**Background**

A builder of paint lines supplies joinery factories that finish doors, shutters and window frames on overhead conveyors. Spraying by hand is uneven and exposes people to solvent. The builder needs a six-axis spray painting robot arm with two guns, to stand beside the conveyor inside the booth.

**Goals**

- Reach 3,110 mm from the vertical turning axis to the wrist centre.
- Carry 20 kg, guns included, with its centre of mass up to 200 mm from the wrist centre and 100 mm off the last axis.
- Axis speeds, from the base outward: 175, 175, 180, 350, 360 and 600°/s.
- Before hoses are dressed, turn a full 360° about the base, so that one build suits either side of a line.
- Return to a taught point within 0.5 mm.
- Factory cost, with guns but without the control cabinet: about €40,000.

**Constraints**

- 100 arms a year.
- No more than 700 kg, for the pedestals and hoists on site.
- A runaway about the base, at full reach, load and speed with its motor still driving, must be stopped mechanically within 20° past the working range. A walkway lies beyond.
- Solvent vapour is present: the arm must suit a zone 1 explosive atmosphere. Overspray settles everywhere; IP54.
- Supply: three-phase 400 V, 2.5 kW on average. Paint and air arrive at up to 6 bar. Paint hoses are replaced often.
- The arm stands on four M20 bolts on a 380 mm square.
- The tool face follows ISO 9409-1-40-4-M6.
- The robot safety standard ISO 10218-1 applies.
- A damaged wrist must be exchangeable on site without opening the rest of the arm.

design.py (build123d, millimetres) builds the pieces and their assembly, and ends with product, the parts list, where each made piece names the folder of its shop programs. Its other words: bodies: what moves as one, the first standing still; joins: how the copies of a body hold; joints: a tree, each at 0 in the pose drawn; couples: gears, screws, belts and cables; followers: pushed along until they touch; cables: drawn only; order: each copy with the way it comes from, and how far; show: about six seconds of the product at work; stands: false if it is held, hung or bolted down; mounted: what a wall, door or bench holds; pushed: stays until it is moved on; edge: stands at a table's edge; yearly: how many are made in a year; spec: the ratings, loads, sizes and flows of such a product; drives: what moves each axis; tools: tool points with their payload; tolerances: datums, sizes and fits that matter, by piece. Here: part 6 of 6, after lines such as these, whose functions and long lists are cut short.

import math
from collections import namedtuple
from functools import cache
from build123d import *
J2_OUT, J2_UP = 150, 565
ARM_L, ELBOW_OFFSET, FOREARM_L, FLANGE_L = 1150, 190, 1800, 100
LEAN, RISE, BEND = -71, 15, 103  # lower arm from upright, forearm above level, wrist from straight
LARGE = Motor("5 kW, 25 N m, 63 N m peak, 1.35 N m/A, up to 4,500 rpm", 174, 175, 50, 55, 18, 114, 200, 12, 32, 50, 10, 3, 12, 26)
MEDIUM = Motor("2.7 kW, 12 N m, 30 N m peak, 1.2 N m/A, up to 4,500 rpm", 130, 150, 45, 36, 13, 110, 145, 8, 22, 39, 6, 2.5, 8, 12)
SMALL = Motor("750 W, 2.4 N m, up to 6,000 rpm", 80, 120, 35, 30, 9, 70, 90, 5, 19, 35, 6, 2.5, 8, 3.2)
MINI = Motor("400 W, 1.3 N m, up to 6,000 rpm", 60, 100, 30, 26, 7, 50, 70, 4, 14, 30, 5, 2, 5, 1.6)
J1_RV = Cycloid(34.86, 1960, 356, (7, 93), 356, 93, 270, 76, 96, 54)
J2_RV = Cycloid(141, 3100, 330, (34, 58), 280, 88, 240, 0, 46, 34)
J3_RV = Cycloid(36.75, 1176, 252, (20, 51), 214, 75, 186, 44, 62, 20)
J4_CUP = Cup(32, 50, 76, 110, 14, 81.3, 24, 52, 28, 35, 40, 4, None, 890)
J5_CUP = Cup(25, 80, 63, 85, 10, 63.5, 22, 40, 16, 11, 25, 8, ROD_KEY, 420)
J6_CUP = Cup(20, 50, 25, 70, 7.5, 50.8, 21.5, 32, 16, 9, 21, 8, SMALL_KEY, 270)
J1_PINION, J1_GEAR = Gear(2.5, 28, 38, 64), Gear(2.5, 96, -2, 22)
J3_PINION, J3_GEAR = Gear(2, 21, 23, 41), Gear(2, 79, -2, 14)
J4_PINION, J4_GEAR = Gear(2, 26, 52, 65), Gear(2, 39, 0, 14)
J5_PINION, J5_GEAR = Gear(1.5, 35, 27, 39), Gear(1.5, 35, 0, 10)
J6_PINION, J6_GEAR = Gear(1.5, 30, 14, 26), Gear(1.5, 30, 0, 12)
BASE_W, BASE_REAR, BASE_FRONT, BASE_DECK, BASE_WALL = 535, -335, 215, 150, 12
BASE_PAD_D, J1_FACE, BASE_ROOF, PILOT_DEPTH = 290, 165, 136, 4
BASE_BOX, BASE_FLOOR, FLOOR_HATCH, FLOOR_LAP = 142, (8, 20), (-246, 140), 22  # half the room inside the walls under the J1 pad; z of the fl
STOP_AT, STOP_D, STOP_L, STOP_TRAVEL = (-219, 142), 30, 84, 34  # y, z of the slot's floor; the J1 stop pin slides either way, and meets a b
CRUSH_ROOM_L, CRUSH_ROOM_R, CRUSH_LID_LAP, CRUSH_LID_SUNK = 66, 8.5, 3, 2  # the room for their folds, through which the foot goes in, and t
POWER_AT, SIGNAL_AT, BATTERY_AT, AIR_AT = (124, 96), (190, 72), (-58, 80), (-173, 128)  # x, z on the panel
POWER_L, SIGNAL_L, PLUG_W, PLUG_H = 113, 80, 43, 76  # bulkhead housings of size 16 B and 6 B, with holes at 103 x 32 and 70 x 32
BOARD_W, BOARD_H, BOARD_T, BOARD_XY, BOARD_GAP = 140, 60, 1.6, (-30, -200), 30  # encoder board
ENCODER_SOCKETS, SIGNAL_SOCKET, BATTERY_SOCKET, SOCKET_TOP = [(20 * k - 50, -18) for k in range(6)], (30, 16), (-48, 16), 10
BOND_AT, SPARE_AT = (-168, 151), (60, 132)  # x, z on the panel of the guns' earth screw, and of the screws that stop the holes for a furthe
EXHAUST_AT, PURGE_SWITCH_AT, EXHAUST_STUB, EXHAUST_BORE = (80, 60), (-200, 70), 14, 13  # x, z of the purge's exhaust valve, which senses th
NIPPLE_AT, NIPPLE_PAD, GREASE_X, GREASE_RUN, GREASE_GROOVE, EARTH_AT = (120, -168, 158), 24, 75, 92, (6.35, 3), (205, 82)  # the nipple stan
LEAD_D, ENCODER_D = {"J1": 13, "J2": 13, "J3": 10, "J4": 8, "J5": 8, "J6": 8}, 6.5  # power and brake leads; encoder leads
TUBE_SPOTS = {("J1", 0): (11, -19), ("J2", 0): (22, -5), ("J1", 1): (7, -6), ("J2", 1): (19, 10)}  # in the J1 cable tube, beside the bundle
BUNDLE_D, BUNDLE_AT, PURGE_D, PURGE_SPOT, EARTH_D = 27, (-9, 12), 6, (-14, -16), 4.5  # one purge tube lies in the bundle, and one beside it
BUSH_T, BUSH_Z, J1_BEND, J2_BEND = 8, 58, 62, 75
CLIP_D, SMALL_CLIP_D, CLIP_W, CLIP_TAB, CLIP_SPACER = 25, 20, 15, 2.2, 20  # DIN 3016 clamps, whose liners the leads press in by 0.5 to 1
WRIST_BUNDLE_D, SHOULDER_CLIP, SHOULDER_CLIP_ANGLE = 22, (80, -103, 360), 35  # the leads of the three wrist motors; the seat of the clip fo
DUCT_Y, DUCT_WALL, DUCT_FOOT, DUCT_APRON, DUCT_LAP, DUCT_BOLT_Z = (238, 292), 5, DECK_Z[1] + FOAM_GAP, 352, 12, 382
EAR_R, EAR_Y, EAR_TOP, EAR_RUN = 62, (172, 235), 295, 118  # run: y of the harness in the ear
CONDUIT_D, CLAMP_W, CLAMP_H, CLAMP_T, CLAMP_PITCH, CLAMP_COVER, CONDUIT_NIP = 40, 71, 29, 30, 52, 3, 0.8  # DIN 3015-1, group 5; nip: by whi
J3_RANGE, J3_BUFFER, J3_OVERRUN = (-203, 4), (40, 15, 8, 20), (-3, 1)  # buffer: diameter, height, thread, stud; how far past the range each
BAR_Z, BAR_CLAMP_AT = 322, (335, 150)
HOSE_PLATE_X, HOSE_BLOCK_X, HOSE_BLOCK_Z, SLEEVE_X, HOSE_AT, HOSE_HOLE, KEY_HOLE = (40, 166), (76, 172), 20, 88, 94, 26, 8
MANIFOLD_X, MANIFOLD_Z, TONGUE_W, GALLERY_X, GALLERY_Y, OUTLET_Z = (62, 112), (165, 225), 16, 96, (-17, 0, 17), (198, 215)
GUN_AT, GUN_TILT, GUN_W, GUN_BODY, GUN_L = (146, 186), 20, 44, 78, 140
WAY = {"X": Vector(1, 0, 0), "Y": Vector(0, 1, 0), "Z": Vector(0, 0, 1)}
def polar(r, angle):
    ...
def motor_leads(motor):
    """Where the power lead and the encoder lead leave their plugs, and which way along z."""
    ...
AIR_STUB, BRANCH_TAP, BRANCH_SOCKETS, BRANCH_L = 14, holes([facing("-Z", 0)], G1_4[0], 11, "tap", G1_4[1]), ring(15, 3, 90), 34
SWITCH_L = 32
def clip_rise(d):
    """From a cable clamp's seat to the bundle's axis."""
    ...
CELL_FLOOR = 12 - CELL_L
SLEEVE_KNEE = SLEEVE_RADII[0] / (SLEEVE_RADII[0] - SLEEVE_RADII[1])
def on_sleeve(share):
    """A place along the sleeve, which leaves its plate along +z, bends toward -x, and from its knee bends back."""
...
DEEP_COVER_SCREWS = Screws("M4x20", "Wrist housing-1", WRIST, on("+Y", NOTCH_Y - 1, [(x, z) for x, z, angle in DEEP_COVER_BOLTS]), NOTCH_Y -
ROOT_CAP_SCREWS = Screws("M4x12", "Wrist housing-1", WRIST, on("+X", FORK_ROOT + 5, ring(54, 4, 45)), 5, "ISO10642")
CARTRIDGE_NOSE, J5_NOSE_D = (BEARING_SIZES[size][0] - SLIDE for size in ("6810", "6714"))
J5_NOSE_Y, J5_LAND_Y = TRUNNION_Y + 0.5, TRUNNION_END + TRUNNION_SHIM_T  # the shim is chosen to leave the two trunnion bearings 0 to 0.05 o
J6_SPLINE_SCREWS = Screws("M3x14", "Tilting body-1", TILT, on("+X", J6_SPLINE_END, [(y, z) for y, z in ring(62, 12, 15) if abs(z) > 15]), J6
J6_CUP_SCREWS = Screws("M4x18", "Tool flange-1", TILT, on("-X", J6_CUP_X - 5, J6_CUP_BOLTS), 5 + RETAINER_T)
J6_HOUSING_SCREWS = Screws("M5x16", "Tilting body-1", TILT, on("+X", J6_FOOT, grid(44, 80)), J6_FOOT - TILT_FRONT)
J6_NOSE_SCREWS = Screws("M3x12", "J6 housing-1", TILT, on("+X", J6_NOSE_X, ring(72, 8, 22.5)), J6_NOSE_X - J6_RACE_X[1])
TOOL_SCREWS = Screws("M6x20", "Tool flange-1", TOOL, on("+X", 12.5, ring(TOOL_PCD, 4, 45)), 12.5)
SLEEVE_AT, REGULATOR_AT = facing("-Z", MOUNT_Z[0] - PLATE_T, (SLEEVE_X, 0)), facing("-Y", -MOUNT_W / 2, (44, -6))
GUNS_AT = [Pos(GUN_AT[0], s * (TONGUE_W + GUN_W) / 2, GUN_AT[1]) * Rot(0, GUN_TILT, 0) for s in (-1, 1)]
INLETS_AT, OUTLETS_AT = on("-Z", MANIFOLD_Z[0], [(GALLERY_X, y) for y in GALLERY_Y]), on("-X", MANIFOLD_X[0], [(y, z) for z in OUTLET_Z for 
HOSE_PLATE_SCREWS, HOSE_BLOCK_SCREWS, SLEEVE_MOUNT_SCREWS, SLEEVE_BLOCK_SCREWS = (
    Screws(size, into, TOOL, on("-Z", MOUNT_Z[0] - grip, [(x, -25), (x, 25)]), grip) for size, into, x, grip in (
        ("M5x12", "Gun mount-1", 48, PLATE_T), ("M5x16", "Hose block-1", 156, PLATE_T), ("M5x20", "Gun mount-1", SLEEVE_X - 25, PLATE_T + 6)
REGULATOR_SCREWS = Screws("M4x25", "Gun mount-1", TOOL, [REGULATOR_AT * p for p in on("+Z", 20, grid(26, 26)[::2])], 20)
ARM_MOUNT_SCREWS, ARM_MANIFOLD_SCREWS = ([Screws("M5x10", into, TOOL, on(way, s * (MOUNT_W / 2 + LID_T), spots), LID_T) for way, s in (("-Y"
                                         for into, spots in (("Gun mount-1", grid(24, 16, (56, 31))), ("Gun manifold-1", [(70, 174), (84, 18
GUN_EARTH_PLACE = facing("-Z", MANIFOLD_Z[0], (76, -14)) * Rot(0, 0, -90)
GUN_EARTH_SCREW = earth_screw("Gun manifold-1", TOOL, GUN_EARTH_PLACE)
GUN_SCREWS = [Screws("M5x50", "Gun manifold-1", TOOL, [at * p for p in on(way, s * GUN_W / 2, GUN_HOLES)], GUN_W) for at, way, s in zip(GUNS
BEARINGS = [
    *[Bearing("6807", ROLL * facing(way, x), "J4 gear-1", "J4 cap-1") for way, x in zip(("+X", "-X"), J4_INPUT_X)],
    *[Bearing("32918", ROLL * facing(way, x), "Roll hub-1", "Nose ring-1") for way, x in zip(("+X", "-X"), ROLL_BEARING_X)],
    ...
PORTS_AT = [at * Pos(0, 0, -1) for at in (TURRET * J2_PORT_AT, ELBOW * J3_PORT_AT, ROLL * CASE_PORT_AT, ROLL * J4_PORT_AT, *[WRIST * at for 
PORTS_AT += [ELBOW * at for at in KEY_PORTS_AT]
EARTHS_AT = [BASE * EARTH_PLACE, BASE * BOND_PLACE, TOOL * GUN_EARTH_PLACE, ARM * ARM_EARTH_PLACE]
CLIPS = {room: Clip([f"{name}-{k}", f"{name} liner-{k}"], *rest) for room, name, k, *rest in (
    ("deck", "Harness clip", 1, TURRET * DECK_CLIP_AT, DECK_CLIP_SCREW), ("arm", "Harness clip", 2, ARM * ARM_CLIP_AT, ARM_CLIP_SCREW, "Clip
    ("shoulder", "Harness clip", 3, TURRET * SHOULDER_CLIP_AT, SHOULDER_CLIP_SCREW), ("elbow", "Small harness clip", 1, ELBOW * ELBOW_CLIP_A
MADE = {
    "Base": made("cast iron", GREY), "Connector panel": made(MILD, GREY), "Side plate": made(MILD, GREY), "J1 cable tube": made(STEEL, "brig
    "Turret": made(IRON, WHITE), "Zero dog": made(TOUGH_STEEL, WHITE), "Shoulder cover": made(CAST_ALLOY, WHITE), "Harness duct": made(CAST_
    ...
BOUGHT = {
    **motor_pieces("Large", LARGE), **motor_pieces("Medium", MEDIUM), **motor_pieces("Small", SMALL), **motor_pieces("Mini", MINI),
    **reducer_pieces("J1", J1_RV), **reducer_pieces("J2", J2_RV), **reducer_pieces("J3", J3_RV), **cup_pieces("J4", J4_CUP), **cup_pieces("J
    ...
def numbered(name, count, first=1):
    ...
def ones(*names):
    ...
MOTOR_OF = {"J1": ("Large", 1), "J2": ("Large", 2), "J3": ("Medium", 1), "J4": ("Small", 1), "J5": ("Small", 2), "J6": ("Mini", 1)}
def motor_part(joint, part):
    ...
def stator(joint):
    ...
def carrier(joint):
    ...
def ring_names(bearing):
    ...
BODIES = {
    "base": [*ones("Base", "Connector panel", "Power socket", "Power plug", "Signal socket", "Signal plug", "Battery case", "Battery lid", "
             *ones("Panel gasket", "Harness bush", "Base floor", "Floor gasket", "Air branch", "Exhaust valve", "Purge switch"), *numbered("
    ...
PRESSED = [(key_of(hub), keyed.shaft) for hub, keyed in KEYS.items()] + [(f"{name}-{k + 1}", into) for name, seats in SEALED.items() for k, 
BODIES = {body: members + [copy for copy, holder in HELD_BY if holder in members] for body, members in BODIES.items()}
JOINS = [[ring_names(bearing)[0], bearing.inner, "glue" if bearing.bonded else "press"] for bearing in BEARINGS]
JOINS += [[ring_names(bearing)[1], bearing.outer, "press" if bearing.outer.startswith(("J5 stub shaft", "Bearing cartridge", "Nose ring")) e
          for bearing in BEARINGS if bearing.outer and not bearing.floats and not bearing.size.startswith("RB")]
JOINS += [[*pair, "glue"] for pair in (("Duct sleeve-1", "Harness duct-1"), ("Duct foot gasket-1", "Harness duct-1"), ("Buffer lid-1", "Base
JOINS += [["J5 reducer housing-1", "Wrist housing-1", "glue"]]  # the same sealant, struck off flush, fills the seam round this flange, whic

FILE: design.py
# Set screws, the screws of all that turns, and those that squeeze a gasket go in with thread locker; threads that open into grease or paint, with sealant.
JOINS += [[*pair, "press"] for pair in (*PRESSED, ("End cover-1", "Root cap-1"), ("End cover-2", "Tilting body-1"), ("Harness bush-1", "Base-1"), ("Tube liner-1", "J1 cable tube-1"),
                                        ("Tube liner-2", "J1 cable tube-1"), ("J5 gear-1", "J5 shaft-1"), ("J5 coupling-1", "J5 shaft-1"), ("J6 coupling-1", "J6 shaft-1"), ("J4 wave generator-1", "J4 gear-1"),
                                        *[(f"J3 tube liner-{k}", "J3 cable tube-1") for k in (1, 2)], *[(f"Dog dowel-{k}", "Zero dog-1") for k in (1, 2)], ("Duct dowel-1", "Turret-1"), ("Duct diamond pin-1", "Turret-1"),
                                        ("Nose ring-1", "Roll housing-1"), ("J4 cap-1", "Roll housing-1"),  # these two go into the warmed housing
                                        ("Carrier dowel-1", "Base-1"), ("Carrier dowel-2", "Lower arm-1"), ("Carrier dowel-3", "Lower arm-1"), ("Plate dowel-1", "Motor plate-1"),
                                        *[(f"Plate diamond pin-{k}", "Motor plate-1") for k in (1, 2)], ("Small dowel-1", "Roll hub-1"), ("Small dowel-2", "Tool flange-1"), ("Blanking plug-1", "Turret-1"), ("Blanking plug-2", "Turret-1"))]


def point(frame, *at):
    return [round(v, 3) for v in (frame * Pos(*at)).position]


def heading(frame, *way):
    return [round(v, 6) for v in (frame * Pos(*way)).position - frame.position]


def hinge(name, parent, child, frame, axis=(0, 0, 1), limits=None):
    return {"name": name, "type": "hinge", "on": parent, "moves": child, "at": point(frame, 0, 0, 0), "axis": heading(frame, *axis), **({"range": limits} if limits else {})}


X, Y, Z = (1, 0, 0), (0, 1, 0), (0, 0, 1)
# The ranges are those of the bare arm; with the conduit on, the controller's limits are set narrower. J3 is 432 degrees against the horizon, which is this range and that of J2 together.
JOINTS = [
    hinge("J1", "base", "turret", TURRET, Z, [-90, 270]), hinge("J2", "turret", "arm", SHOULDER, Y, [-90 - LEAN, 135 - LEAN]), hinge("J3", "arm", "elbow", ELBOW, Y, list(J3_RANGE)),
    hinge("J4", "elbow", "forearm", ROLL, X, [-200, 200]), hinge("J5", "forearm", "tilt", WRIST, Y, [-140 - BEND, 140 - BEND]), hinge("J6", "tilt", "tool", TOOL, X, [-450, 450]),
    {**hinge("J1 stop", "base", "J1 stop", BASE * STOP_PLACE, X, [-STOP_TRAVEL, STOP_TRAVEL]), "type": "slide", "holds_by": "load"},  # the dog pushes it along its greased slot, and it stays where it was left
    *[hinge(name, parent, name, frame, axis) for name, parent, frame, axis in (
        ("J1 input", "turret", TURRET, Z), ("J1 rotor", "turret", TURRET * Pos(*J1_MOTOR_XY), Z), ("J2 rotor", "turret", SHOULDER, Y),
        ("J3 input", "elbow", ELBOW, Y), ("J3 rotor", "elbow", ELBOW * J3_MOTOR_AT, Z), ("J4 input", "elbow", ROLL * J4_GEAR_AT, Z), ("J4 rotor", "elbow", ROLL * J4_MOTOR_AT, Z),
        ("J5 input", "forearm", WRIST, Y), ("J5 cross shaft", "forearm", CROSS_SHAFTS_AT[0], Z), ("J5 shaft", "forearm", WRIST * J5_SHAFT_AT, Z), ("J5 rotor", "elbow", ROLL * J5_MOTOR_AT, (0, 0, -1)),
        ("J6 trunnion shaft", "tilt", CROSS_SHAFTS_AT[2], Z),  # its bearings are in the forearm, on the J5 axis, and its turn is counted from the tilting body
        ("J6 input", "tilt", TILT, X), ("J6 cross shaft", "forearm", CROSS_SHAFTS_AT[1], Z), ("J5 idler", "forearm", WRIST * IDLERS_AT[0], Z), ("J6 idler", "forearm", WRIST * IDLERS_AT[1], Z),
        ("J6 shaft", "forearm", WRIST * J6_SHAFT_AT, Z), ("J6 rotor", "elbow", ROLL * J6_MOTOR_AT, (0, 0, -1)))]]


def couple(follows, drive, between, ratio=None, **more):
    return {"follows": follows, "drive": drive, "between": list(between), **({"ratio": ratio} if ratio else {}), **more}


J1_STAGE, J3_STAGE, J4_STAGE, J5_STAGE, J6_STAGE = (gear.teeth / pinion.teeth for pinion, gear in ((J1_PINION, J1_GEAR), (J3_PINION, J3_GEAR), (J4_PINION, J4_GEAR), (J5_PINION, J5_GEAR), (J6_PINION, J6_GEAR)))
# A turn of J4 also turns the J5 and J6 motors once, and a turn of J5 the J6 motor; the controller adds this, and a couple has one drive only
COUPLES = [
    couple("J1 input", "J1", ones("J1 reducer input", "J1 reducer carrier"), -J1_RV.ratio, unit=True), couple("J1 rotor", "J1 input", ones("J1 pinion", "J1 centre gear"), -J1_STAGE),
    couple("J2 rotor", "J2", ones("J2 reducer input", "J2 reducer carrier"), J2_RV.ratio, unit=True),
    couple("J3 input", "J3", ones("J3 reducer input", "J3 reducer carrier"), -J3_RV.ratio, unit=True), couple("J3 rotor", "J3 input", ones("J3 pinion", "J3 centre gear"), -J3_STAGE),
    couple("J4 input", "J4", ones("J4 wave generator", "J4 flexspline"), -J4_CUP.ratio, unit=True), couple("J4 rotor", "J4 input", ones("J4 pinion", "J4 gear"), -J4_STAGE),
    couple("J5 input", "J5", ones("J5 wave generator", "J5 flexspline"), -J5_CUP.ratio, unit=True), couple("J5 cross shaft", "J5 input", ("Pulley-1", "Pulley-4"), belt="J5 wrist belt-1"),
    couple("J5 shaft", "J5 cross shaft", ones("J5 driving mitre gear", "J5 driven mitre gear"), -1), couple("J5 rotor", "J5 shaft", ones("J5 pinion", "J5 gear"), -J5_STAGE),
    couple("J6 input", "J6", ones("J6 wave generator", "J6 flexspline"), -J6_CUP.ratio, unit=True), couple("J6 trunnion shaft", "J6 input", ("J6 mitre gear-3", "J6 mitre gear-4"), -1),
    couple("J6 cross shaft", "J6 trunnion shaft", ("Pulley-2", "Pulley-3"), belt="J6 wrist belt-1"), couple("J6 shaft", "J6 cross shaft", numbered("J6 mitre gear", 2), 1),
    couple("J6 rotor", "J6 shaft", ones("J6 pinion", "J6 gear"), -J6_STAGE),
    couple("J5 idler", "J5 cross shaft", ("Bearing 6201 outer ring-1", "Pulley-1"), belt="J5 wrist belt-1", crossed=True),
    couple("J6 idler", "J6 cross shaft", ("Bearing 6201 outer ring-2", "Pulley-2"), belt="J6 wrist belt-1", crossed=True)]

# N m at the joint: at J2 the motor's torque times the ratio, less 15 %; at the others what the reducer is rated for, to which the amplifier limits the current.
DRIVES = [{"joint": joint, "by": [motor_part(joint, "housing"), motor_part(joint, "rotor")], "rated": rated, "peak": peak, "speed": speed, "brake": True, **more} for joint, rated, peak, speed, more in (
    ("J1", J1_RV.rating, 4900, 175, {}), ("J2", 2990, 7500, 175, {}), ("J3", J3_RV.rating, 2940, 180, {}), ("J4", 76, 216, 350, {}), ("J5", 63, 137, 360, {"with": "J4"}), ("J6", 25, 56, 600, {"with": "J4"}))]  # J6 goes with J5 too


# ---------------------------------------------------------------- order of assembly
def put(names, frame, way, travel):
    """way: the side that it comes from, such as "-Y" of frame."""
    sign = 1 if way[0] == "+" else -1
    return {"put": names.split(", ") if isinstance(names, str) else names, "from": heading(frame, *WAY[way[1]] * sign), "travel": travel}


def first(names):
    return {"put": names.split(", ") if isinstance(names, str) else names}


def group(name, *steps):
    return {"group": name, "steps": list(steps)}


def tighten(bolts, clear=2):
    return put(bolts.copies, bolts.frame * bolts.places[0], "+Z", bolts.length + clear)


def tighten_each(bolts, middle):
    """Screws that stand round a tube come in from the side, one by one; middle is a place on the tube's axis."""
    places = [bolts.frame * place for place in bolts.places]
    outward = [-(place.inverse() * middle).position for place in places]
    return [{"put": [copy], "path": [heading(place, 0, 0, bolts.length + 1), heading(place, out.X, out.Y, 0)]} for names in (bolts.washers, bolts.copies) for copy, place, out in zip(names, places, outward)]


def press(size, inner, outer, frame, way, travel, which=0):
    bearing = [b for b in BEARINGS if (b.size, b.inner, b.outer) == (size, inner, outer)][which]
    return put(ring_names(bearing), frame, way, travel)


def with_set_screw(name, frame, way, travel):
    return put(name, frame, way, travel), tighten(SET_SCREWS[name], 16)


def key_in(hub):
    return put(key_of(hub), KEYS[hub].frame, "-X", 6)


def keyed_on(hub, frame, way, travel):
    return key_in(hub), *with_set_screw(hub, frame, way, travel)


def snap_ring(number):
    return put(f"Snap ring-{number}", WRIST * J6_SHAFT_AT, "-X", 15)


def steady(k):
    """A bearing slides along the rod from its rear end, to lie between two snap rings."""
    return snap_ring(2 * k + 2), press("6801", "J6 shaft-1", "J5 shaft-1", ROLL, "-X", round(J6_SHAFT_SPAN[1] - STEADIES[k] + 2), k), snap_ring(2 * k + 3)


def earthed(k, bolts, *path):
    return *[{"put": [f"Earth {part}-{k + 1}"], "path": [heading(EARTHS_AT[k], *move) for move in path]} for part in ("washer", "terminal")], tighten(bolts)


def servo(joint):
    return [*stator(joint), motor_part(joint, "rotor")]


def reducer(joint):
    return [*carrier(joint), *ones(f"{joint} reducer case", f"{joint} reducer input")]


def cartridge(k, bevel):
    shaft, sleeve, at = f"Cross shaft-{k + 1}", f"Bearing cartridge-{k + 1}", CROSS_SHAFTS_AT[k]
    return (group(f"cartridge {k + 1}", first(sleeve), put(f"Cartridge seal-{k + 1}", at, "-Z", 16), press("6901", shaft, sleeve, at, "-Z", 8), put(shaft, at, "+Z", 45), press("6901", shaft, sleeve, at, "+Z", 25, 1),
                  put(f"Gear shim-{k + 1}", at, "-Z", 20), *keyed_on(bevel, at, "-Z", 20), *keyed_on(f"Pulley-{k + 1}", at, "+Z", 18)),
            put(f"@cartridge {k + 1}", at, "+Z", 70), tighten(CARTRIDGE_SCREWS[k]))


def clamp(k):
    return put(f"Conduit clamp half-{2 * k + 1}", CLAMPS_AT[k], "+Z", 10), put(f"Conduit clamp half-{2 * k + 2}", CLAMPS_AT[k], "+Z", 10), put(f"Conduit clamp cover-{k + 1}", CLAMPS_AT[k], "+Z", 10), tighten(CLAMP_SCREWS[k])


def belt_drive(joint, k):
    """The belt is slipped on slack, with its second pulley; the idler goes in after it, and is turned until the free strand gives 3 mm under 5 N."""
    post, at = f"Idler post-{k + 1}", WRIST * IDLERS_AT[k]
    return ({"put": [f"{joint} wrist belt-1"], "in_place": "wound"},
            group(f"{joint} idler", first(post), press("6201", post, None, at, "+Z", 12)), put(f"@{joint} idler", at, "+Z", 30), tighten(IDLER_SCREWS[k]))


def plug(number):
    return put(f"Grease plug-{number}", PORTS_AT[number - 1], "+Z", 12)


def harness_clip(room, *path):
    """path: its way out, in its own coordinates."""
    clip = CLIPS[room]
    return *[{"put": names, "path": [heading(clip.place, *move) for move in path]} for names in ([clip.spacer], clip.copies) if all(names)], tighten(clip.screw)


def on_gasket(gasket, cover, bolts, frame, way, travel):
    return put(gasket, frame, way, travel), put(cover, frame, way, travel), tighten(bolts)


def wrist_motor(joint):
    return group(f"{joint} motor", first(servo(joint)), *with_set_screw(f"{joint} pinion-1", ROLL, "+X", 36))


ORDER = [
    first("Base-1"), put(numbered("Eye bolt", 4), BASE, "+Z", 25), put("Grease nipple-1", BASE, "+Z", 10), put(numbered("Push-in fitting", 2, 10), BASE, "-Z", 140), put("Carrier dowel-1", BASE, "+Z", 20), put("Encoder board-1", BASE, "-Z", 140), tighten(BOARD_SCREWS, 140),
    *earthed(0, EARTH_SCREW, (0, 0, 8), (60, 0, 0), (0, 0, 90)), {"put": ["J1 stop pin-1"], "path": [[STOP_END - CRUSH_ROOM_L / 2, 0, 0], [0, 0, 50]]},
    put(numbered("Crush buffer", 2), BASE, "+Z", 40), *map(tighten, CRUSH_SCREWS), put(numbered("Buffer lid", 2), BASE, "+Z", 10), put("Exhaust valve-1", BASE, "+Y", 16), put("Purge switch-1", BASE, "-Y", 95),
    group("J1 motor", first(servo("J1")), put("J1 pinion-1", J1_ROTOR_AT, "+Z", 50), put("Large end washer-1", J1_ROTOR_AT, "+Z", 15), tighten(J1_END_SCREW)),
    group("J1 reducer", first(reducer("J1")), put("J1 centre gear-1", TURRET, "+Z", 10), tighten(J1_GEAR_SCREWS)),
    group("dog", first("Zero dog-1"), put(numbered("Dog dowel", 2), TURRET, "+Z", 25)),
    group("turret", first("Turret-1"), put("J1 seal-1", TURRET, "-Z", 80), put("@dog", TURRET, "-Z", 25), tighten(DOG_SCREWS),
          put("Grease nipple-2", J1_NIPPLE_AT, "+Z", 10), put("Screw plug-1", J1_DRAIN_AT, "+Z", 15), put("Screw plug-3", J1_VENT_AT, "+Z", 15),
          put("J2 buffer-1", FRONT_BUFFER_AT, "+Z", 32), put("J2 buffer-2", TURRET, "+Z", 32), put("Grease nipple-5", J2_NIPPLE_AT, "+Z", 10), plug(1), put("Duct dowel-1, Duct diamond pin-1", TURRET, "+Y", 20),
          {"put": ["@J1 motor"], "path": [[0, 0, 5], [0, -19, 0], [0, 0, 63], [0, -55, 0], [0, 0, 14], [0, -260, 0]]}, tighten(J1_MOTOR_SCREWS, 320), put(numbered("Blanking plug", 2), ACCESS_AT[0], "+Z", 10),
          put("@J1 reducer", TURRET, "-Z", 120), tighten(J1_CASE_SCREWS)),
    put("@turret", BASE, "+Z", 60), tighten(J1_CARRIER_SCREWS),
    group("J1 tube", first("J1 cable tube-1"), put("Tube liner-1", BASE, "-Z", 10), put("Tube liner-2", BASE, "+Z", 10)), put("@J1 tube", BASE, "-Z", 340), tighten(J1_TUBE_SCREWS),
    {"put": ["Harness bush-1"], "path": [[0, 12, 0], [0, 0, -95]]}, *on_gasket("Floor gasket-1", "Base floor-1", FLOOR_SCREWS, BASE, "-Z", 10),
    group("J2 motor", first(servo("J2")), put("J2 reducer input-1", TURRET, "+Y", 55), tighten(J2_END_SCREW, 15)),
    *[{"put": names, "path": [[0, 0, 45], [0, -260, 0]]} for names in (CLIPS["shoulder"].copies, SHOULDER_CLIP_SCREW.copies)],
    put(reducer("J2")[:-1], TURRET, "+Y", 330), tighten(J2_CASE_SCREWS), put("@J2 motor", TURRET, "-Y", 340), tighten(J2_MOTOR_SCREWS),
    *harness_clip("deck", (0, 0, 2), (25, 0, 0), (0, 0, 70)),
    *on_gasket("Inspection gasket-1", "Inspection lid-1", SHELF_LID_SCREWS, TURRET, "+Y", 10), *on_gasket("Deck gasket-1", "Deck lid-1", DECK_LID_SCREWS, TURRET, "+Z", 10),
    group("lower arm", first("Lower arm-1"), put("Carrier dowel-2, Carrier dowel-3", ARM, "-Y", 20), put("J2 seal-1", ARM, "+Y", 10)),
    put("@lower arm", ARM, "+Y", 260), tighten(J2_CARRIER_SCREWS),
    group("duct", first("Harness duct-1"), put("Duct sleeve-1", TURRET, "+Y", 70), put("Duct foot gasket-1", TURRET, "-Z", 70)), put("@duct", TURRET, "+Y", 70), tighten(DUCT_SCREWS),
    group("J3 motor", first(servo("J3")), put("J3 pinion-1", ELBOW, "+Y", 40), put("End washer-1", ELBOW, "+Y", 10), tighten(J3_END_SCREW)),
    group("J3 reducer", first(reducer("J3")), put("J3 centre gear-1", ELBOW, "-Y", 10), tighten(J3_GEAR_SCREWS)),
    wrist_motor("J4"), wrist_motor("J5"), wrist_motor("J6"),
    group("wrist motors", first("Motor plate-1"), put("Plate diamond pin-2", ROLL, "-X", 10), put("Plate dowel-1, Plate diamond pin-1", ROLL, "+X", 25),
          *[step for motor, bolts in zip(("@J6 motor", "@J5 motor", "@J4 motor"), WRIST_MOTOR_SCREWS[::-1]) for step in (put(motor, ROLL, "-X", 70), tighten(bolts))]),
    group("elbow", first("Elbow housing-1"), put("J3 seal-1", ELBOW, "+Y", 80), put("Grease nipple-3, Screw plug-2", ELBOW, "+X", 15), *[put(f"J3 buffer-{k + 1}", ELBOW * at, "+Z", 22) for k, at in enumerate(J3_BUFFERS_AT)],
          plug(2), plug(9), plug(10), *harness_clip("elbow", (0, 0, 75), (-130, 0, 0)),
          put("@J3 motor", ELBOW, "-Y", 260), tighten(J3_MOTOR_SCREWS), put("@J3 reducer", ELBOW, "+Y", 180), tighten(J3_CASE_SCREWS), put("@wrist motors", ROLL, "+X", 250)),
    put("@elbow", ELBOW, "-Y", 200), tighten(J3_CARRIER_SCREWS),
    group("J3 tube", first("J3 cable tube-1"), put("J3 tube liner-1", ARM, "-Y", 10), put("J3 tube liner-2", ARM, "+Y", 10)), put("@J3 tube", ARM, "+Y", 235), tighten(J3_TUBE_SCREWS),
    *earthed(3, ARM_EARTH_SCREW, (0, 0, 80)), *harness_clip("arm", (0, 0, 80)),
    group("inner shaft", first("J6 shaft-1"), put("J6 coupling-1", ROLL, "+X", 25), *[step for k in range(len(STEADIES)) for step in steady(k)]),
    group("shafts", first("J5 shaft-1"), put("@inner shaft", ROLL, "-X", 1350), put("J5 gear-1", ROLL, "-X", 45),  # the gear narrows the tube's bore, and so follows the steadies
          snap_ring(12), key_in("J6 gear-1"), put("J6 gear-1", ROLL, "-X", 30), snap_ring(13), press("6801", "J6 shaft-1", "Motor plate-1", ROLL, "-X", 8)),
    put("@shafts", ROLL, "+X", 60),
    put("Gear case-1", ROLL, "+X", 1380), tighten(CASE_SCREWS), plug(3), press("6805", "J5 shaft-1", "Gear case-1", ROLL, "+X", 1340),  # each of the tube's bearings is slid in by hand, then bonded by wicking
    group("J4 input", first("J4 gear-1"), press("6807", "J4 gear-1", "J4 cap-1", ROLL, "+X", 45), put("J4 cap-1", ROLL, "+X", 45),  # the gear stands on the anvil, and each bearing is pressed on by its inner ring
          press("6807", "J4 gear-1", "J4 cap-1", ROLL, "+X", 26, 1), put("J4 wave generator-1", ROLL, "+X", 20)),
    group("hub", first("Roll hub-1"), put("Small dowel-1", ROLL, "+X", 15)),
    group("nose", first("Nose ring-1"), put("Bearing 32918 outer ring-1", ROLL, "-X", 35), press("32918", "Roll hub-1", "Nose ring-1", ROLL, "+X", 35, 1), put("J4 seal-1", ROLL, "+X", 10),
          put("@hub", ROLL, "+X", 75), put("Bearing 32918 inner ring-1", ROLL, "-X", 35),  # a tube through the rear cup backs the front cone; the rear cone follows, with the hub's flange on the anvil
          put("Roll shim-1", ROLL, "-X", 5), put("Roll spacer-1", ROLL, "-X", 8), tighten(HUB_SCREWS, 8)),
    group("roll housing", first("Roll housing-1"), put("Grease nipple-4", ROLL, "-Y", 10), plug(4), put("@nose", ROLL, "+X", 70), tighten(NOSE_SCREWS), put("J4 flexspline-1", ROLL, "-X", 75), tighten(J4_CUP_SCREWS, 65),
          put("J4 circular spline-1", ROLL, "-X", 50), put("@J4 input", ROLL, "-X", 50), tighten(J4_SPLINE_SCREWS)),
    put("@roll housing", ROLL, "+X", 1330), put(FLARE_SCREWS.washers, ROLL, "+X", 40), tighten(FLARE_SCREWS), press("6805", "J5 shaft-1", "Roll hub-1", ROLL, "+X", 1195),
    put("Forearm tube-1", ROLL, "+X", 1150), *tighten_each(ROOT_SCREWS, ROLL),
    put("Bearing band-1", ROLL, "+X", 285), press("6805", "J5 shaft-1", "Bearing band-1", ROLL, "+X", 270), put("J5 coupling-1", ROLL, "+X", 25),
    group("J6 input", first("J6 input shaft-1"), *keyed_on("J6 wave generator-1", TILT, "+X", 20), press("6801", "J6 input shaft-1", "Tilting body-1", TILT, "-X", 75), put("Gear spacer-1", TILT, "-X", 70), key_in("J6 mitre gear-4")),
    group("J6 nose", first("J6 nose ring-1"), put("J6 seal-1", TILT, "+X", 6)),
    group("J6 output", first("J6 housing-1"), press("RB4010", "Tool flange-1", "J6 housing-1", TILT, "+X", 12), put("@J6 nose", TILT, "+X", 10), tighten(J6_NOSE_SCREWS),
          put("Tool flange-1", TILT, "+X", 25), put("J6 retainer-1", TILT, "-X", 30), put("J6 flexspline-1", TILT, "-X", 30), tighten(J6_CUP_SCREWS), put("Small dowel-2", TILT, "+X", 10)),

    group("tilting body", first("Tilting body-1"), plug(7), plug(8), put("J6 mitre gear-4", TILT, "-Y", 70), put("@J6 input", TILT, "+X", 95), tighten(SET_SCREWS["J6 mitre gear-4"], 40),
          press("6801", "J6 input shaft-1", "Tilting body-1", TILT, "-X", 50, 1), put("End cover-2", TILT, "-X", 6), put("J6 circular spline-1", TILT, "+X", 20), tighten(J6_SPLINE_SCREWS),
          put("@J6 output", TILT, "+X", 25), tighten(J6_HOUSING_SCREWS), press("6800", "J5 input shaft-1", "Tilting body-1", TILT, "+Y", 20),
          press("6714", "J5 reducer housing-1", "Tilting body-1", TILT, "+Y", 14), press("6810", "Bearing cartridge-3", "Tilting body-1", TILT, "-Y", 14),
          put("Trunnion shim-1", TILT, "+Y", 6), put("J5 seal-1", TILT, "+Y", 6), put("Trunnion seal-1", TILT, "-Y", 6)),
    group("J5 stub", first("J5 stub shaft-1"), press("6700", "J6 stub shaft-1", "J5 stub shaft-1", ROLL, "-X", 6), press("6004", "J5 stub shaft-1", "Wrist housing-1", ROLL, "+X", 72, 1), put("Stub sleeve-1", ROLL, "+X", 60),
          press("6004", "J5 stub shaft-1", "Wrist housing-1", ROLL, "+X", 44), put("Stub shim-1", ROLL, "+X", 32), *keyed_on("J5 driving mitre gear-1", ROLL, "+X", 32)),
    group("root cap", first("Root cap-1"), press("6801", "J6 stub shaft-1", "Root cap-1", ROLL, "-X", 8)),
    group("J6 stub", first("J6 stub shaft-1"), *keyed_on("J6 mitre gear-1", ROLL, "+X", 30), put("Gear shim-4", ROLL, "+X", 12), put("@root cap", ROLL, "+X", 12)),
    group("J5 input", first("J5 input shaft-1"), *keyed_on("J5 wave generator-1", WRIST, "-Y", 40)),
    group("J5 cap", first("J5 cap-1"), put("J5 input seal-1", WRIST, "+Y", 12), press("6901", "J5 input shaft-1", "J5 cap-1", WRIST, "+Y", 10)),
    group("wrist", first("Wrist housing-1"), put("Stub seal-1", ROLL, "+X", 350), plug(5), plug(6),  # built, shimmed and run in on the bench
          put("@J5 stub", ROLL, "+X", 380), put("@J6 stub", ROLL, "+X", 405), tighten(ROOT_CAP_SCREWS, 165), put("Snap ring-1", ROLL, "+X", 170), put("End cover-1", ROLL, "+X", 165),
          *cartridge(0, "J5 driven mitre gear-1"), *cartridge(1, "J6 mitre gear-2"),  # each shim is chosen for 0.05 to 0.1 of backlash, before the bearings are bonded
          put("@tilting body", WRIST, "+X", 160), *cartridge(2, "J6 mitre gear-3"), put("J5 reducer housing-1", WRIST, "+Y", 45), tighten(J5_HOUSING_SCREWS),
          put("J5 flexspline-1", WRIST, "+Y", 50), tighten(J5_CUP_SCREWS), put("J5 circular spline-1", WRIST, "+Y", 25),
          put("@J5 input", WRIST, "+Y", 55), put("@J5 cap", WRIST, "+Y", 30), tighten(J5_SPLINE_SCREWS), *keyed_on("Pulley-4", WRIST, "+Y", 18), *belt_drive("J5", 0), *belt_drive("J6", 1),
          *on_gasket("Flat wrist gasket-1", "Flat wrist cover-1", FLAT_COVER_SCREWS, WRIST, "-Y", 10), *on_gasket("Deep wrist gasket-1", "Deep wrist cover-1", DEEP_COVER_SCREWS, WRIST, "+Y", 25)),
    put("@wrist", ROLL, "+X", 290), *tighten_each(COLLAR_SCREWS, ROLL),
    group("panel", first("Connector panel-1"), put("Power socket-1, Signal socket-1", BASE, "-Y", 20), tighten(PLUG_SCREWS), put("Battery case-1", BASE, "-Y", 60), tighten(BATTERY_SCREWS),
          put("Air inlet-1", BASE, "-Y", 16), put("Air branch-1", BASE, "+Y", 12), *earthed(1, BOND_SCREW, (0, 0, 5)), tighten(SPARE_SCREWS)),
    *on_gasket("Panel gasket-1", "@panel", PANEL_SCREWS, BASE, "-Y", 60), put(numbered("Cell", 4), BASE, "-Y", 65), put("Battery lid-1, Power plug-1, Signal plug-1", BASE, "-Y", 20), tighten(BATTERY_LID_SCREWS, 10),
    *[step for k, at in enumerate(SIDE_PLATES_AT) for step in on_gasket(f"Side gasket-{k + 1}", f"Side plate-{k + 1}", SIDE_SCREWS[k], at, "+Z", 10)],
    *on_gasket("Duct gasket-1", "Duct lid-1", DUCT_LID_SCREWS, TURRET, "+Y", 10), put("J3 lid-1", ARM, "+Y", 10), tighten(J3_LID_SCREWS),
    *on_gasket("Shoulder gasket-1", "Shoulder cover-1", SHOULDER_SCREWS, TURRET, "-Y", 300), *on_gasket("Elbow gasket-1", "Elbow cover-1", ELBOW_COVER_SCREWS, ELBOW, "-Y", 200),
    put("Conduit bracket-1, Conduit strap-1", ARM, "+Y", 10), tighten(BRACKET_SCREWS), tighten(STRAP_SCREWS),
    put("Conduit bar-1", ELBOW, "+Z", 10), tighten(BAR_SCREWS), *clamp(0), *clamp(1), *clamp(2),
    *[{"put": [f"Lock nut-{k + 1}"], "path": [heading(at, 0, 0, 5), heading(at, 0, 40, 0)]} for k, at in enumerate(LOCK_NUTS_AT)],
    group("guns", first("Gun manifold-1"), *[put(numbered("Push-in fitting", 3, 3 * k + 1), TOOL, way, 10) for k, way in enumerate(("-Z", "-X", "-X"))],
          *[step for k, way in enumerate(("-Y", "+Y")) for step in (put([f"Gun {part}-{k + 1}" for part in ("body", "air cap", "fan valve")], TOOL, way, 10), tighten(GUN_SCREWS[k]))],
          *earthed(2, GUN_EARTH_SCREW, (0, 0, 5)), put("Gun arm-1", TOOL, "-X", 80), *map(tighten, ARM_MANIFOLD_SCREWS)),
    group("hose end", first("Hose plate-1"), put("Hose block-1", TOOL, "+Z", 10), tighten(HOSE_BLOCK_SCREWS), put("Hose sleeve-1, Sleeve band-1", TOOL, "-Z", 10), *tighten_each(SLEEVE_BLOCK_SCREWS, TOOL * SLEEVE_AT)),
    put("Gun mount-1", TOOL, "+X", 15), tighten(TOOL_SCREWS, 65), put("Air regulator-1", TOOL, "-Y", 10), tighten(REGULATOR_SCREWS),
    put("@guns", TOOL, "+Z", 40), *map(tighten, ARM_MOUNT_SCREWS), put("@hose end", TOOL, "+X", 60), tighten(HOSE_PLATE_SCREWS), *tighten_each(SLEEVE_MOUNT_SCREWS, TOOL * SLEEVE_AT)]


# ---------------------------------------------------------------- cables: a way is a list of (body, point) or (body, point, bend radius)
def via(body, frame, *points):
    return [(body, (frame * Pos(*p[:3])).position, *p[3:]) for p in points]


def bent(way, radius):
    """Body, point and direction at both ends of each bend."""
    marks = [(way[0][0], way[0][1], (way[1][1] - way[0][1]).normalized())]
    for before, (body, p, *own), after in zip(way, way[1:], way[2:]):
        come, go = (p - before[1]).normalized(), (after[1] - p).normalized()
        reach = (own or [radius])[0] * math.tan(math.radians(come.get_angle(go)) / 2)
        marks += [(body, p - come * reach, come), (body, p + go * reach, go)]
    marks.append((way[-1][0], way[-1][1], (way[-1][1] - way[-2][1]).normalized()))
    return [mark for mark, last in zip(marks, [None] + marks) if not last or (mark[1] - last[1]).length > 1]


def beside(marks, side):
    """The same way for a cable of a bundle, which starts at side from its middle."""
    moved, last = [], marks[0][2]
    for body, p, way in marks:
        if last.cross(way).length > 1e-6:
            side = side.rotate(Axis((0, 0, 0), last.cross(way)), last.get_angle(way))
        moved.append((body, p + side, way))
        last = way
    return moved


def cable(d, finish, marks):
    return {"d": d, "finish": finish, "through": [[body, [round(v, 2) for v in p], [round(v, 4) for v in way]] for body, p, way in marks]}


def wire(d, finish, way):
    return cable(d, finish, bent(way, 3.1 * d))


def to_motor(body, at, motor, kind, straight):
    (x, y, z), way = motor_leads(motor)[kind]
    return via(body, at, (x, y, z + way * straight), (x, y, z))


LEAD_COLOURS, EARTH_COLOUR = ("#e07020 rubber", "#2f8f4a rubber"), "#8fb322 plastic"  # power and brake; encoder
BUNDLE_BEND = 40
DECK_RUN, ARM_RUN, ELBOW_RUN = ((at * Pos(0, 0, clip_rise(d))).position for at, d in ((DECK_CLIP_AT, CLIP_D), (ARM_CLIP_AT, CLIP_D), (ELBOW_CLIP_AT, SMALL_CLIP_D)))  # where the clips hold the bundle
POWER_PINS = dict(zip(MOTOR_OF, [(-8, -30), (8, -30), (-8, 30), (8, 30), (-8, 0), (8, 0)]))
WRIST_LEADS = [(joint, kind) for joint in ("J4", "J5", "J6") for kind in (0, 1)]


def lead_d(name):
    return {"purge": PURGE_D, "earth": EARTH_D}.get(name) or (ENCODER_D if name[1] else LEAD_D[name[0]])


def packed(core, names, d, start):
    """Where each lead lies in a bundle of diameter d: one in the middle, and the others side by side round it, from the angle start."""
    widths = [math.asin(lead_d(name) / (d - lead_d(name))) for name in names]
    return {core: (0, 0)} | {name: polar((d - lead_d(name)) / 2, start + 360 * (sum(widths[:k]) + widths[k] / 2) / sum(widths)) for k, name in enumerate(names)}


STRANDS, WRIST_STRANDS = packed(("J3", 0), [*WRIST_LEADS, "purge", ("J3", 1), "earth"], BUNDLE_D, -20), packed("purge", WRIST_LEADS, WRIST_BUNDLE_D, -70)


def through_bush(x, y):
    """From behind the bush to the foot of the J1 cable tube, in which the lead stands at x, y; the leads bend side by side."""
    return via("base", BASE, (x, -BASE_BOX - 45, BUSH_Z - y)) + via("base", BASE, (x, y, BUSH_Z - y, J1_BEND + y))


def from_base(joint, kind, y):
    """From the power socket straight inward, or from the encoder board to the height of the lead's place in the bush."""
    at = ENCODER_SOCKETS[list(MOTOR_OF).index(joint)]
    if kind:
        return via("base", BOARD_AT, (*at, SOCKET_TOP), (*at, BASE_ROOF - BOARD_GAP - BUSH_Z + y))
    return via("base", POWER_PLUG_AT, (*POWER_PINS[joint], -12), (*POWER_PINS[joint], -62))


def from_branch(k):
    return via("base", AIR_BRANCH_AT, (*BRANCH_SOCKETS[k], BRANCH_L - 10), (*BRANCH_SOCKETS[k], BRANCH_L + 24)) + via("base", BASE, (-112 + 10 * k, -272, 28 + 6 * k))


def to_shoulder_clip(spot, side, rise):
    """From the J1 cable tube through the clip in the motor box, in which the lead lies at side and rise from the middle."""
    z = clip_rise(CLIP_D) + rise
    return via("turret", TURRET, (*spot, SHOULDER_CLIP[2] + z)) + via("turret", TURRET * SHOULDER_CLIP_AT, (side, 30, z), (side, -32, z))


SHOULDER_WAYS = {
    ("J1", 0): to_shoulder_clip(TUBE_SPOTS["J1", 0], -6.5, 0) + via("turret", TURRET, (104, -235, 375), (18.6, -235, 375)) + to_motor("turret", J1_MOTOR_AT, LARGE, 0, 94),
    ("J1", 1): to_shoulder_clip(TUBE_SPOTS["J1", 1], -3.25, 9.2) + via("turret", TURRET, (96, -172, 396)) + to_motor("turret", J1_MOTOR_AT, LARGE, 1, 110),
    ("J2", 0): to_shoulder_clip(TUBE_SPOTS["J2", 0], 6.5, 0)[:-1] + via("turret", TURRET, (127, -158, 375), (205, -158, 380), (205, -65, 385)) + to_motor("turret", J2_MOTOR_AT, LARGE, 0, 90),
    ("J2", 1): to_shoulder_clip(TUBE_SPOTS["J2", 1], 3.25, 9.2) + via("turret", TURRET, (150, -130, 400)) + to_motor("turret", J2_MOTOR_AT, LARGE, 1, 110)}
BUNDLE = bent([*via("base", BASE, (BUNDLE_AT[0], -BASE_BOX - 14, BUSH_Z - BUNDLE_AT[1])), through_bush(*BUNDLE_AT)[-1],
               *via("turret", TURRET, *[(*at, DECK_RUN.Z) for at in (BUNDLE_AT, (DECK_RUN.X, 110), (DECK_RUN.X, 185), (-25, 258))], (-25, 258, 454), (J2_OUT, DUCT_Y[1] - 16, J2_UP, J2_BEND)),
               *via("arm", ARM, (0, EAR_RUN, 0, J2_BEND), (0, EAR_RUN, 190, 200), (0, ARM_RUN.Y, 340, 200), (0, ARM_RUN.Y, ARM_L)),
               *via("elbow", ELBOW, (0, -76, 0), (ELBOW_RUN.X, ELBOW_RUN.Y, 44), (ELBOW_RUN.X, ELBOW_RUN.Y, 208), (-22, ELBOW_RUN.Y, 208))], BUNDLE_BEND)
BUNDLE.insert(-3, ("elbow", (ELBOW * Pos(ELBOW_RUN.X, ELBOW_RUN.Y, ELBOW_RUN.Z - CLIP_W)).position, BUNDLE[-3][2]))
EARTH_BRANCH, J3_BRANCH, WRIST_PACK = -10, -9, -4  # the marks of the bundle at which the arm's earth wire and the J3 leads leave it, and by which the rest have closed up


def strand(name, head, last=None):
    """One lead of the bundle, from the way that head gives for its place in the bush."""
    x, y = STRANDS[name]
    marks = beside(BUNDLE[:last], Vector(x, 0, -y))
    if not last:
        marks[WRIST_PACK:] = beside(BUNDLE, Vector(WRIST_STRANDS[name][0], 0, -WRIST_STRANDS[name][1]))[WRIST_PACK:]
    return bent(head(BUNDLE_AT[1] + y) + through_bush(BUNDLE_AT[0] + x, BUNDLE_AT[1] + y)[:1] + [marks[0][:2]], 3.1 * lead_d(name)) + marks[1:]


def motor_lead(joint, kind):
    d = lead_d((joint, kind))
    if (joint, kind) in TUBE_SPOTS:
        x, y = TUBE_SPOTS[joint, kind]
        return wire(d, LEAD_COLOURS[kind], from_base(joint, kind, y) + through_bush(x, y) + SHOULDER_WAYS[joint, kind])
    marks = strand((joint, kind), lambda y: from_base(joint, kind, y), J3_BRANCH + 1 if joint == "J3" else None)
    body, end, way = marks[-1]
    if joint == "J3":
        tail = [("elbow", end + way * (ARM_RUN.Y - BUNDLE_BEND + 69)), *via("elbow", ELBOW, (40, -69, 8) if kind else (50, -69, 36)), *to_motor("elbow", ELBOW * J3_MOTOR_AT, MEDIUM, kind, 109 if kind else 64)]
    else:
        at, motor = {"J4": (J4_MOTOR_AT, SMALL), "J5": (J5_MOTOR_AT, SMALL), "J6": (J6_MOTOR_AT, MINI)}[joint]
        tail = [(body, end + way * (62 + 14 * kind)), *to_motor(body, ROLL * at, motor, kind, 27 if motor is SMALL else 52)]
    return cable(d, LEAD_COLOURS[kind], marks + bent([(body, end), *tail], 3.1 * d)[1:])


def to_terminal(body, at, straight):
    return via(body, at, (19 + straight, 0, EARTH_WASHER_T + 2.8), (19, 0, EARTH_WASHER_T + 2.8))


def arm_earth():
    marks = strand("earth", lambda y: via("base", POWER_PLUG_AT, (-12, -14, -12), (-12, -14, -62)), EARTH_BRANCH + 1)
    body, end, way = marks[-1]
    return cable(EARTH_D, EARTH_COLOUR, marks + bent([(body, end), (body, end + way * 14), *to_terminal(body, ARM * ARM_EARTH_PLACE, 24)], 3.1 * EARTH_D)[1:])


def from_fitting(at, straight, body="tool", frame=TOOL):
    return via(body, frame * at, (0, 0, 8), (0, 0, 16.5 + straight))


def to_gun(gun, port):
    """A loop from the manifold over to one of a gun's elbows."""
    (x, y), outlet, rise = GUN_PORTS[port], OUTLETS_AT[3 * gun + port], (44, 28)[gun] - 3 * port
    elbow = GUNS_AT[gun] * Pos(x - 10, y, GUN_PORT_Z)
    back = (elbow.position.X - MANIFOLD_X[0] + 16.5 + rise) / math.cos(math.radians(GUN_TILT))
    return wire(6, TUBE_COLOURS[port], from_fitting(outlet, rise) + via("tool", TOOL * elbow, (-back, 0, 0), (0, 0, 0)))


TUBE_COLOURS = ("#2f86d6 plastic", "#2f86d6 plastic", "#ecebe6 plastic")  # trigger air, atomising air, paint
GUN_TUBES = [
    wire(6, "black plastic", via("tool", TOOL, (HOSE_AT - 5, -5, -34), (HOSE_AT - 5, -5, 6), (122, -10, 56)) + from_fitting(INLETS_AT[0], 44)[::-1]),
    wire(6, TUBE_COLOURS[0], via("tool", TOOL, (HOSE_AT + 5, -5, -34), (HOSE_AT + 5, -5, -12), (140, 0, 20), (142, 0, 100)) + from_fitting(INLETS_AT[1], 24)[::-1]),
    wire(6, TUBE_COLOURS[2], via("tool", TOOL, (HOSE_AT + 5, 5, -34), (HOSE_AT + 5, 5, -14), (176, 14, 64)) + from_fitting(INLETS_AT[2], 42)[::-1]),
    *[to_gun(gun, port) for gun in (0, 1) for port in range(3)],
    wire(6, TUBE_COLOURS[2], via("tool", TOOL, (HOSE_AT - 5, 5, -34), (HOSE_AT - 5, 5, 46), (126, -42, 46), (126, -42, -6), (66, -42, -6))),  # to the regulator
    wire(6, TUBE_COLOURS[2], via("tool", TOOL, (22, -42, -6), (-3, -42, -6), (-3, -44, 40), (130, -44, 44)) + via("tool", TOOL * GUNS_AT[0], (30, 0, -80), (30, 0, -GUN_W / 2 - 18))),  # fan air
    wire(6, TUBE_COLOURS[2], via("tool", TOOL * GUNS_AT[0], (6, 0, -GUN_W / 2 - 18), (6, 0, -64)) + via("tool", TOOL * GUNS_AT[1], (6, 0, -64), (6, 0, -GUN_W / 2 - 18)))]  # and on to the second gun
CONDUIT_LOOP = [(620, 160, 25, 200), (750, 600, 85, 200), (1240, 600, 70, 200), (1300, 120, -36, 130)]  # slack for the wrist, on the far side of the forearm
ELBOW_ARCH = [*via("arm", CLAMPS_AT[1], (0, 330, 0, 150)), *via("elbow", ELBOW, (0, 250, BAR_Z - CLAMP_H, 150)), *via("elbow", CLAMPS_AT[2], (0, 145, 0, 150))]
CONDUIT = bent([*via("base", BASE, (-10, -480, -20), (-10, -480, 122, 135), (-356, -480, 136), (-326, 0, 108), (-300, 350, 60)), *via("turret", CLAMPS_AT[0], (0, -330, 0, 200)),
                *via("arm", ARM, (252, 342, 0, 210), (250, 338, 420, 350)), *via("arm", CLAMPS_AT[1], (0, -50, 0)), *ELBOW_ARCH, *via("elbow", CLAMPS_AT[2], (0, -50, 0, 200)),
                *via("elbow", ROLL, *CONDUIT_LOOP), *via("tool", TOOL * SLEEVE_AT * on_sleeve(1), (0, 0, 56), (0, 0, 0))], 3 * CONDUIT_D)
CONDUIT += [("tool", place.position, place.position - (place * Pos(0, 0, 1)).position) for place in (TOOL * SLEEVE_AT * on_sleeve(share) for share in (SLEEVE_KNEE, 0))]

CONDUIT_ENTRY = 3  # the mark of the conduit at which the guns' earth wire joins the tubes in it
GUN_EARTH = (bent(via("base", BASE * BOND_PLACE, (19, 0, EARTH_WASHER_T + 2.8), (44, 0, EARTH_WASHER_T + 2.8)) + via("base", BASE, (BOND_AT[0] + 44, -370, 128), (BOND_AT[0], -480, 128)) + [CONDUIT[CONDUIT_ENTRY][:2]], 12)[:-1] + CONDUIT[CONDUIT_ENTRY:-1]
             + bent([CONDUIT[-1][:2], *via("tool", TOOL, (HOSE_AT, 0, -26), (HOSE_AT, 0, 30), (80, 25, 70)), *via("tool", TOOL * GUN_EARTH_PLACE, (39, 0, EARTH_WASHER_T + 2.8), (19, 0, EARTH_WASHER_T + 2.8))], 12))

# The harness is of robot cable for 360 degrees of twist a metre, and is laid untwisted at the middle of each range. Between bush and clips it is free to twist over 0.57 m at J1, 1.5 m at J2 and 0.42 m at J3.
# Purge air, 3 x 30 L/min, goes by tube to the far ends of elbow, shoulder box and the base's rear room, and back along the harness to the exhaust valve; it keeps all these rooms, about 85 L, 10 mbar above the booth.
# Supply rails, all from the controller's cabinet, which is left out:
#   400 V servo, one amplifier channel a motor, by the power plug: J1, J2 18.5 A rated, 46 A peak (4 x 4 mm2); J3 10 A, 21 A peak (4 x 2.5 mm2); J4, J5 2.2 A and J6 1.3 A, 7 A peak (4 x 0.75 mm2).
#     At full speed the back-EMF is 336 V at J2, 286 V at J1 and 301 V at J3.
#   24 V brakes, 4 A in all, one pair in each power lead, from the cabinet's brake outputs; its stop chain cuts both rails, and the spring brakes close.
#   5 V, 0.9 A for the six encoders, by the signal plug, the encoder board and one screened lead each, with its data pair.
#   6 V from four D cells, 0.3 mA, through the encoder board and its fuse: it keeps the counts while the cabinet is off.
#   24 V stop chain, by the signal plug, through the purge switch, and a 24 V input through the exhaust valve's flow switch: the cabinet gives no 400 V until 75 L/min have left for 6 minutes (five changes of air), nor when the pressure falls.
#   Earth: from the power socket to a screw in the base, by a wire in the harness to one in the lower arm, and by the fourth core of each power lead to the motor and the link that carries it; the guns have a wire of their own, in the conduit.
CABLES = [
    *[motor_lead(joint, kind) for joint in MOTOR_OF for kind in (0, 1)],
    wire(10, LEAD_COLOURS[1], via("base", SIGNAL_PLUG_AT, (0, 0, -12), (0, 0, -52)) + via("base", BASE, (110, -275, 34), (-5, -235, 34)) + via("base", BOARD_AT, (*SIGNAL_SOCKET, SOCKET_TOP + 50), (*SIGNAL_SOCKET, SOCKET_TOP))),
    wire(4, "red plastic", via("base", BATTERY_BOX_AT, (0, 0, CELL_FLOOR - 4), (0, 0, CELL_FLOOR - 30)) + via("base", BOARD_AT, (*BATTERY_SOCKET, SOCKET_TOP + 16), (*BATTERY_SOCKET, SOCKET_TOP))),
    wire(4, "black plastic", via("base", BASE * PURGE_SWITCH_PLACE, (0, 0, SWITCH_L), (0, 0, SWITCH_L + 16)) + via("base", BASE, (-120, -296, 28), (178, -296, 28)) + via("base", SIGNAL_PLUG_AT, (-12, -18, -45), (-12, -18, -12))),
    wire(4, "black plastic", via("base", BASE * EXHAUST_PLACE, (EXHAUST_BORE / 2 + 2, 0, -EXHAUST_STUB), (EXHAUST_BORE / 2 + 2, 0, -38))  # from the flow switch
         + via("base", BASE, (12, 177, 60), (12, 120, 60), (104, 50, 70), (GREASE_X + 8, -110, GREASE_RUN - 5, 40), (GREASE_X + 8, -185, GREASE_RUN - 5), (130, -275, 46)) + via("base", SIGNAL_PLUG_AT, (-12, 18, -45), (-12, 18, -12))),
    cable(PURGE_D, TUBE_COLOURS[0], strand("purge", lambda y: from_branch(0))),
    wire(PURGE_D, TUBE_COLOURS[0], from_branch(2)[:2] + via("base", BASE, (-120, -270, 150), (150, -270, 150), (235, -290, 100))),
    wire(PURGE_D, TUBE_COLOURS[0], from_branch(1) + through_bush(*PURGE_SPOT) + to_shoulder_clip(PURGE_SPOT, 0, -9.5) + via("turret", TURRET, (130, -190, 360), (215, -215, 375))),
    cable(3.5, "black plastic", GUN_EARTH),  # 2.5 mm2
    wire(EARTH_D, EARTH_COLOUR, via("base", POWER_PLUG_AT, (12, -14, -12)) + to_terminal("base", BASE * EARTH_PLACE, EARTH_AT[0] - POWER_AT[0] - 31)), arm_earth(),  # 6 mm2
    wire(6, TUBE_COLOURS[2], from_fitting(GREASE_TUBE_AT[0], BASE_ROOF - 16.5 - GREASE_RUN, "base", BASE) + via("base", BASE, (GREASE_X, -BASE_BOX - 30, GREASE_RUN)) + from_fitting(GREASE_TUBE_AT[1], BASE_ROOF - 16.5 - GREASE_RUN, "base", BASE)[::-1]),  # grease for J1
    wire(21, "black rubber", via("base", POWER_PLUG_AT, (0, 0, PLUG_H + 30), (0, 0, 160)) + via("base", BASE, (160, -560, 24), (195, -580, 0))),  # to the cabinet
    wire(14, "black rubber", via("base", SIGNAL_PLUG_AT, (0, 0, PLUG_H + 30), (0, 0, 160)) + via("base", BASE, (213, -560, 5))),
    cable(CONDUIT_D, "black plastic", CONDUIT),  # carries the paint and air tubes
    wire(CONDUIT_D + 8, "black plastic", [*via("arm", CLAMPS_AT[1], (0, 170, 0)), *ELBOW_ARCH, *via("elbow", CLAMPS_AT[2], (0, CLAMP_T / 2 + 2, 0))]),  # the corrugated guard over the elbow, drawn smooth
    wire(CONDUIT_D + 10, "black rubber", via("base", BASE, (-9, -480, -22), (-13, -480, 24))),  # the cuff at its foot
    *GUN_TUBES]

product = {
    "name": "Six-axis long-reach spray painting robot",
    "yearly": 100,
    "pieces": {**{name: {"folder": name.lower().replace(" ", "_"), **piece} for name, piece in MADE.items()}, **BOUGHT},
    "followers": [{"joint": "J1 stop", "between": ["J1 stop pin-1", "Zero dog-1"], "pushed": True}],
    "bodies": BODIES, "joins": JOINS, "joints": JOINTS, "couples": COUPLES, "drives": DRIVES, "order": ORDER, "cables": CABLES,
    "tools": [{"on": "Tool flange-1", "at": point(TOOL, 0, 0, 0), "payload_kg": 20}],
    "tolerances": {name: {"features": [{"at": at, "size": "h6"}]} for name, at in (("Bearing cartridge", [CARTRIDGE_NOSE / 2, 0, 3]), ("J5 reducer housing", [J5_NOSE_D / 2, J5_NOSE_Y + 3, 0]))},  # the J5 trunnions' slip fits
    "stands": False, "mounted": ["Base-1"], "edge": [0, -1, -BASE_REAR + 5],
    "show": [{"move": {"J1": 25, "J2": 75, "J3": -25, "J5": -130}, "seconds": 1.6},
             {"move": {"J1": -25, "J4": 30, "J6": 45}, "seconds": 1.2},
             {"move": {"J2": 105, "J3": -50, "J4": 0, "J5": -140, "J6": 90}, "seconds": 0.8},
             {"move": {"J1": 25, "J4": -30, "J6": 45}, "seconds": 1.2},
             {"move": {"J1": 0, "J2": 0, "J3": 0, "J4": 0, "J5": 0, "J6": 0}, "seconds": 1.6}],
    "spec": {"grams": 548000,
             "volts": 400, "watts": 2500, "ip": 54, "mates": [["Tool flange-1", "PCD 40"]],
             "loads": [{"in": "Gun manifold-1", "bar": 6}, {"on": "Tool flange-1", "newtons": 196}],
             "flows": [{"of": fluid, "bar": 6, "in": point(TOOL * INLETS_AT[k], 0, 0, 10), "out": point(TOOL * OUTLETS_AT[k], 0, 0, 10), "bore": 4} for k, fluid in enumerate(("air", "air", "paint"))]}}
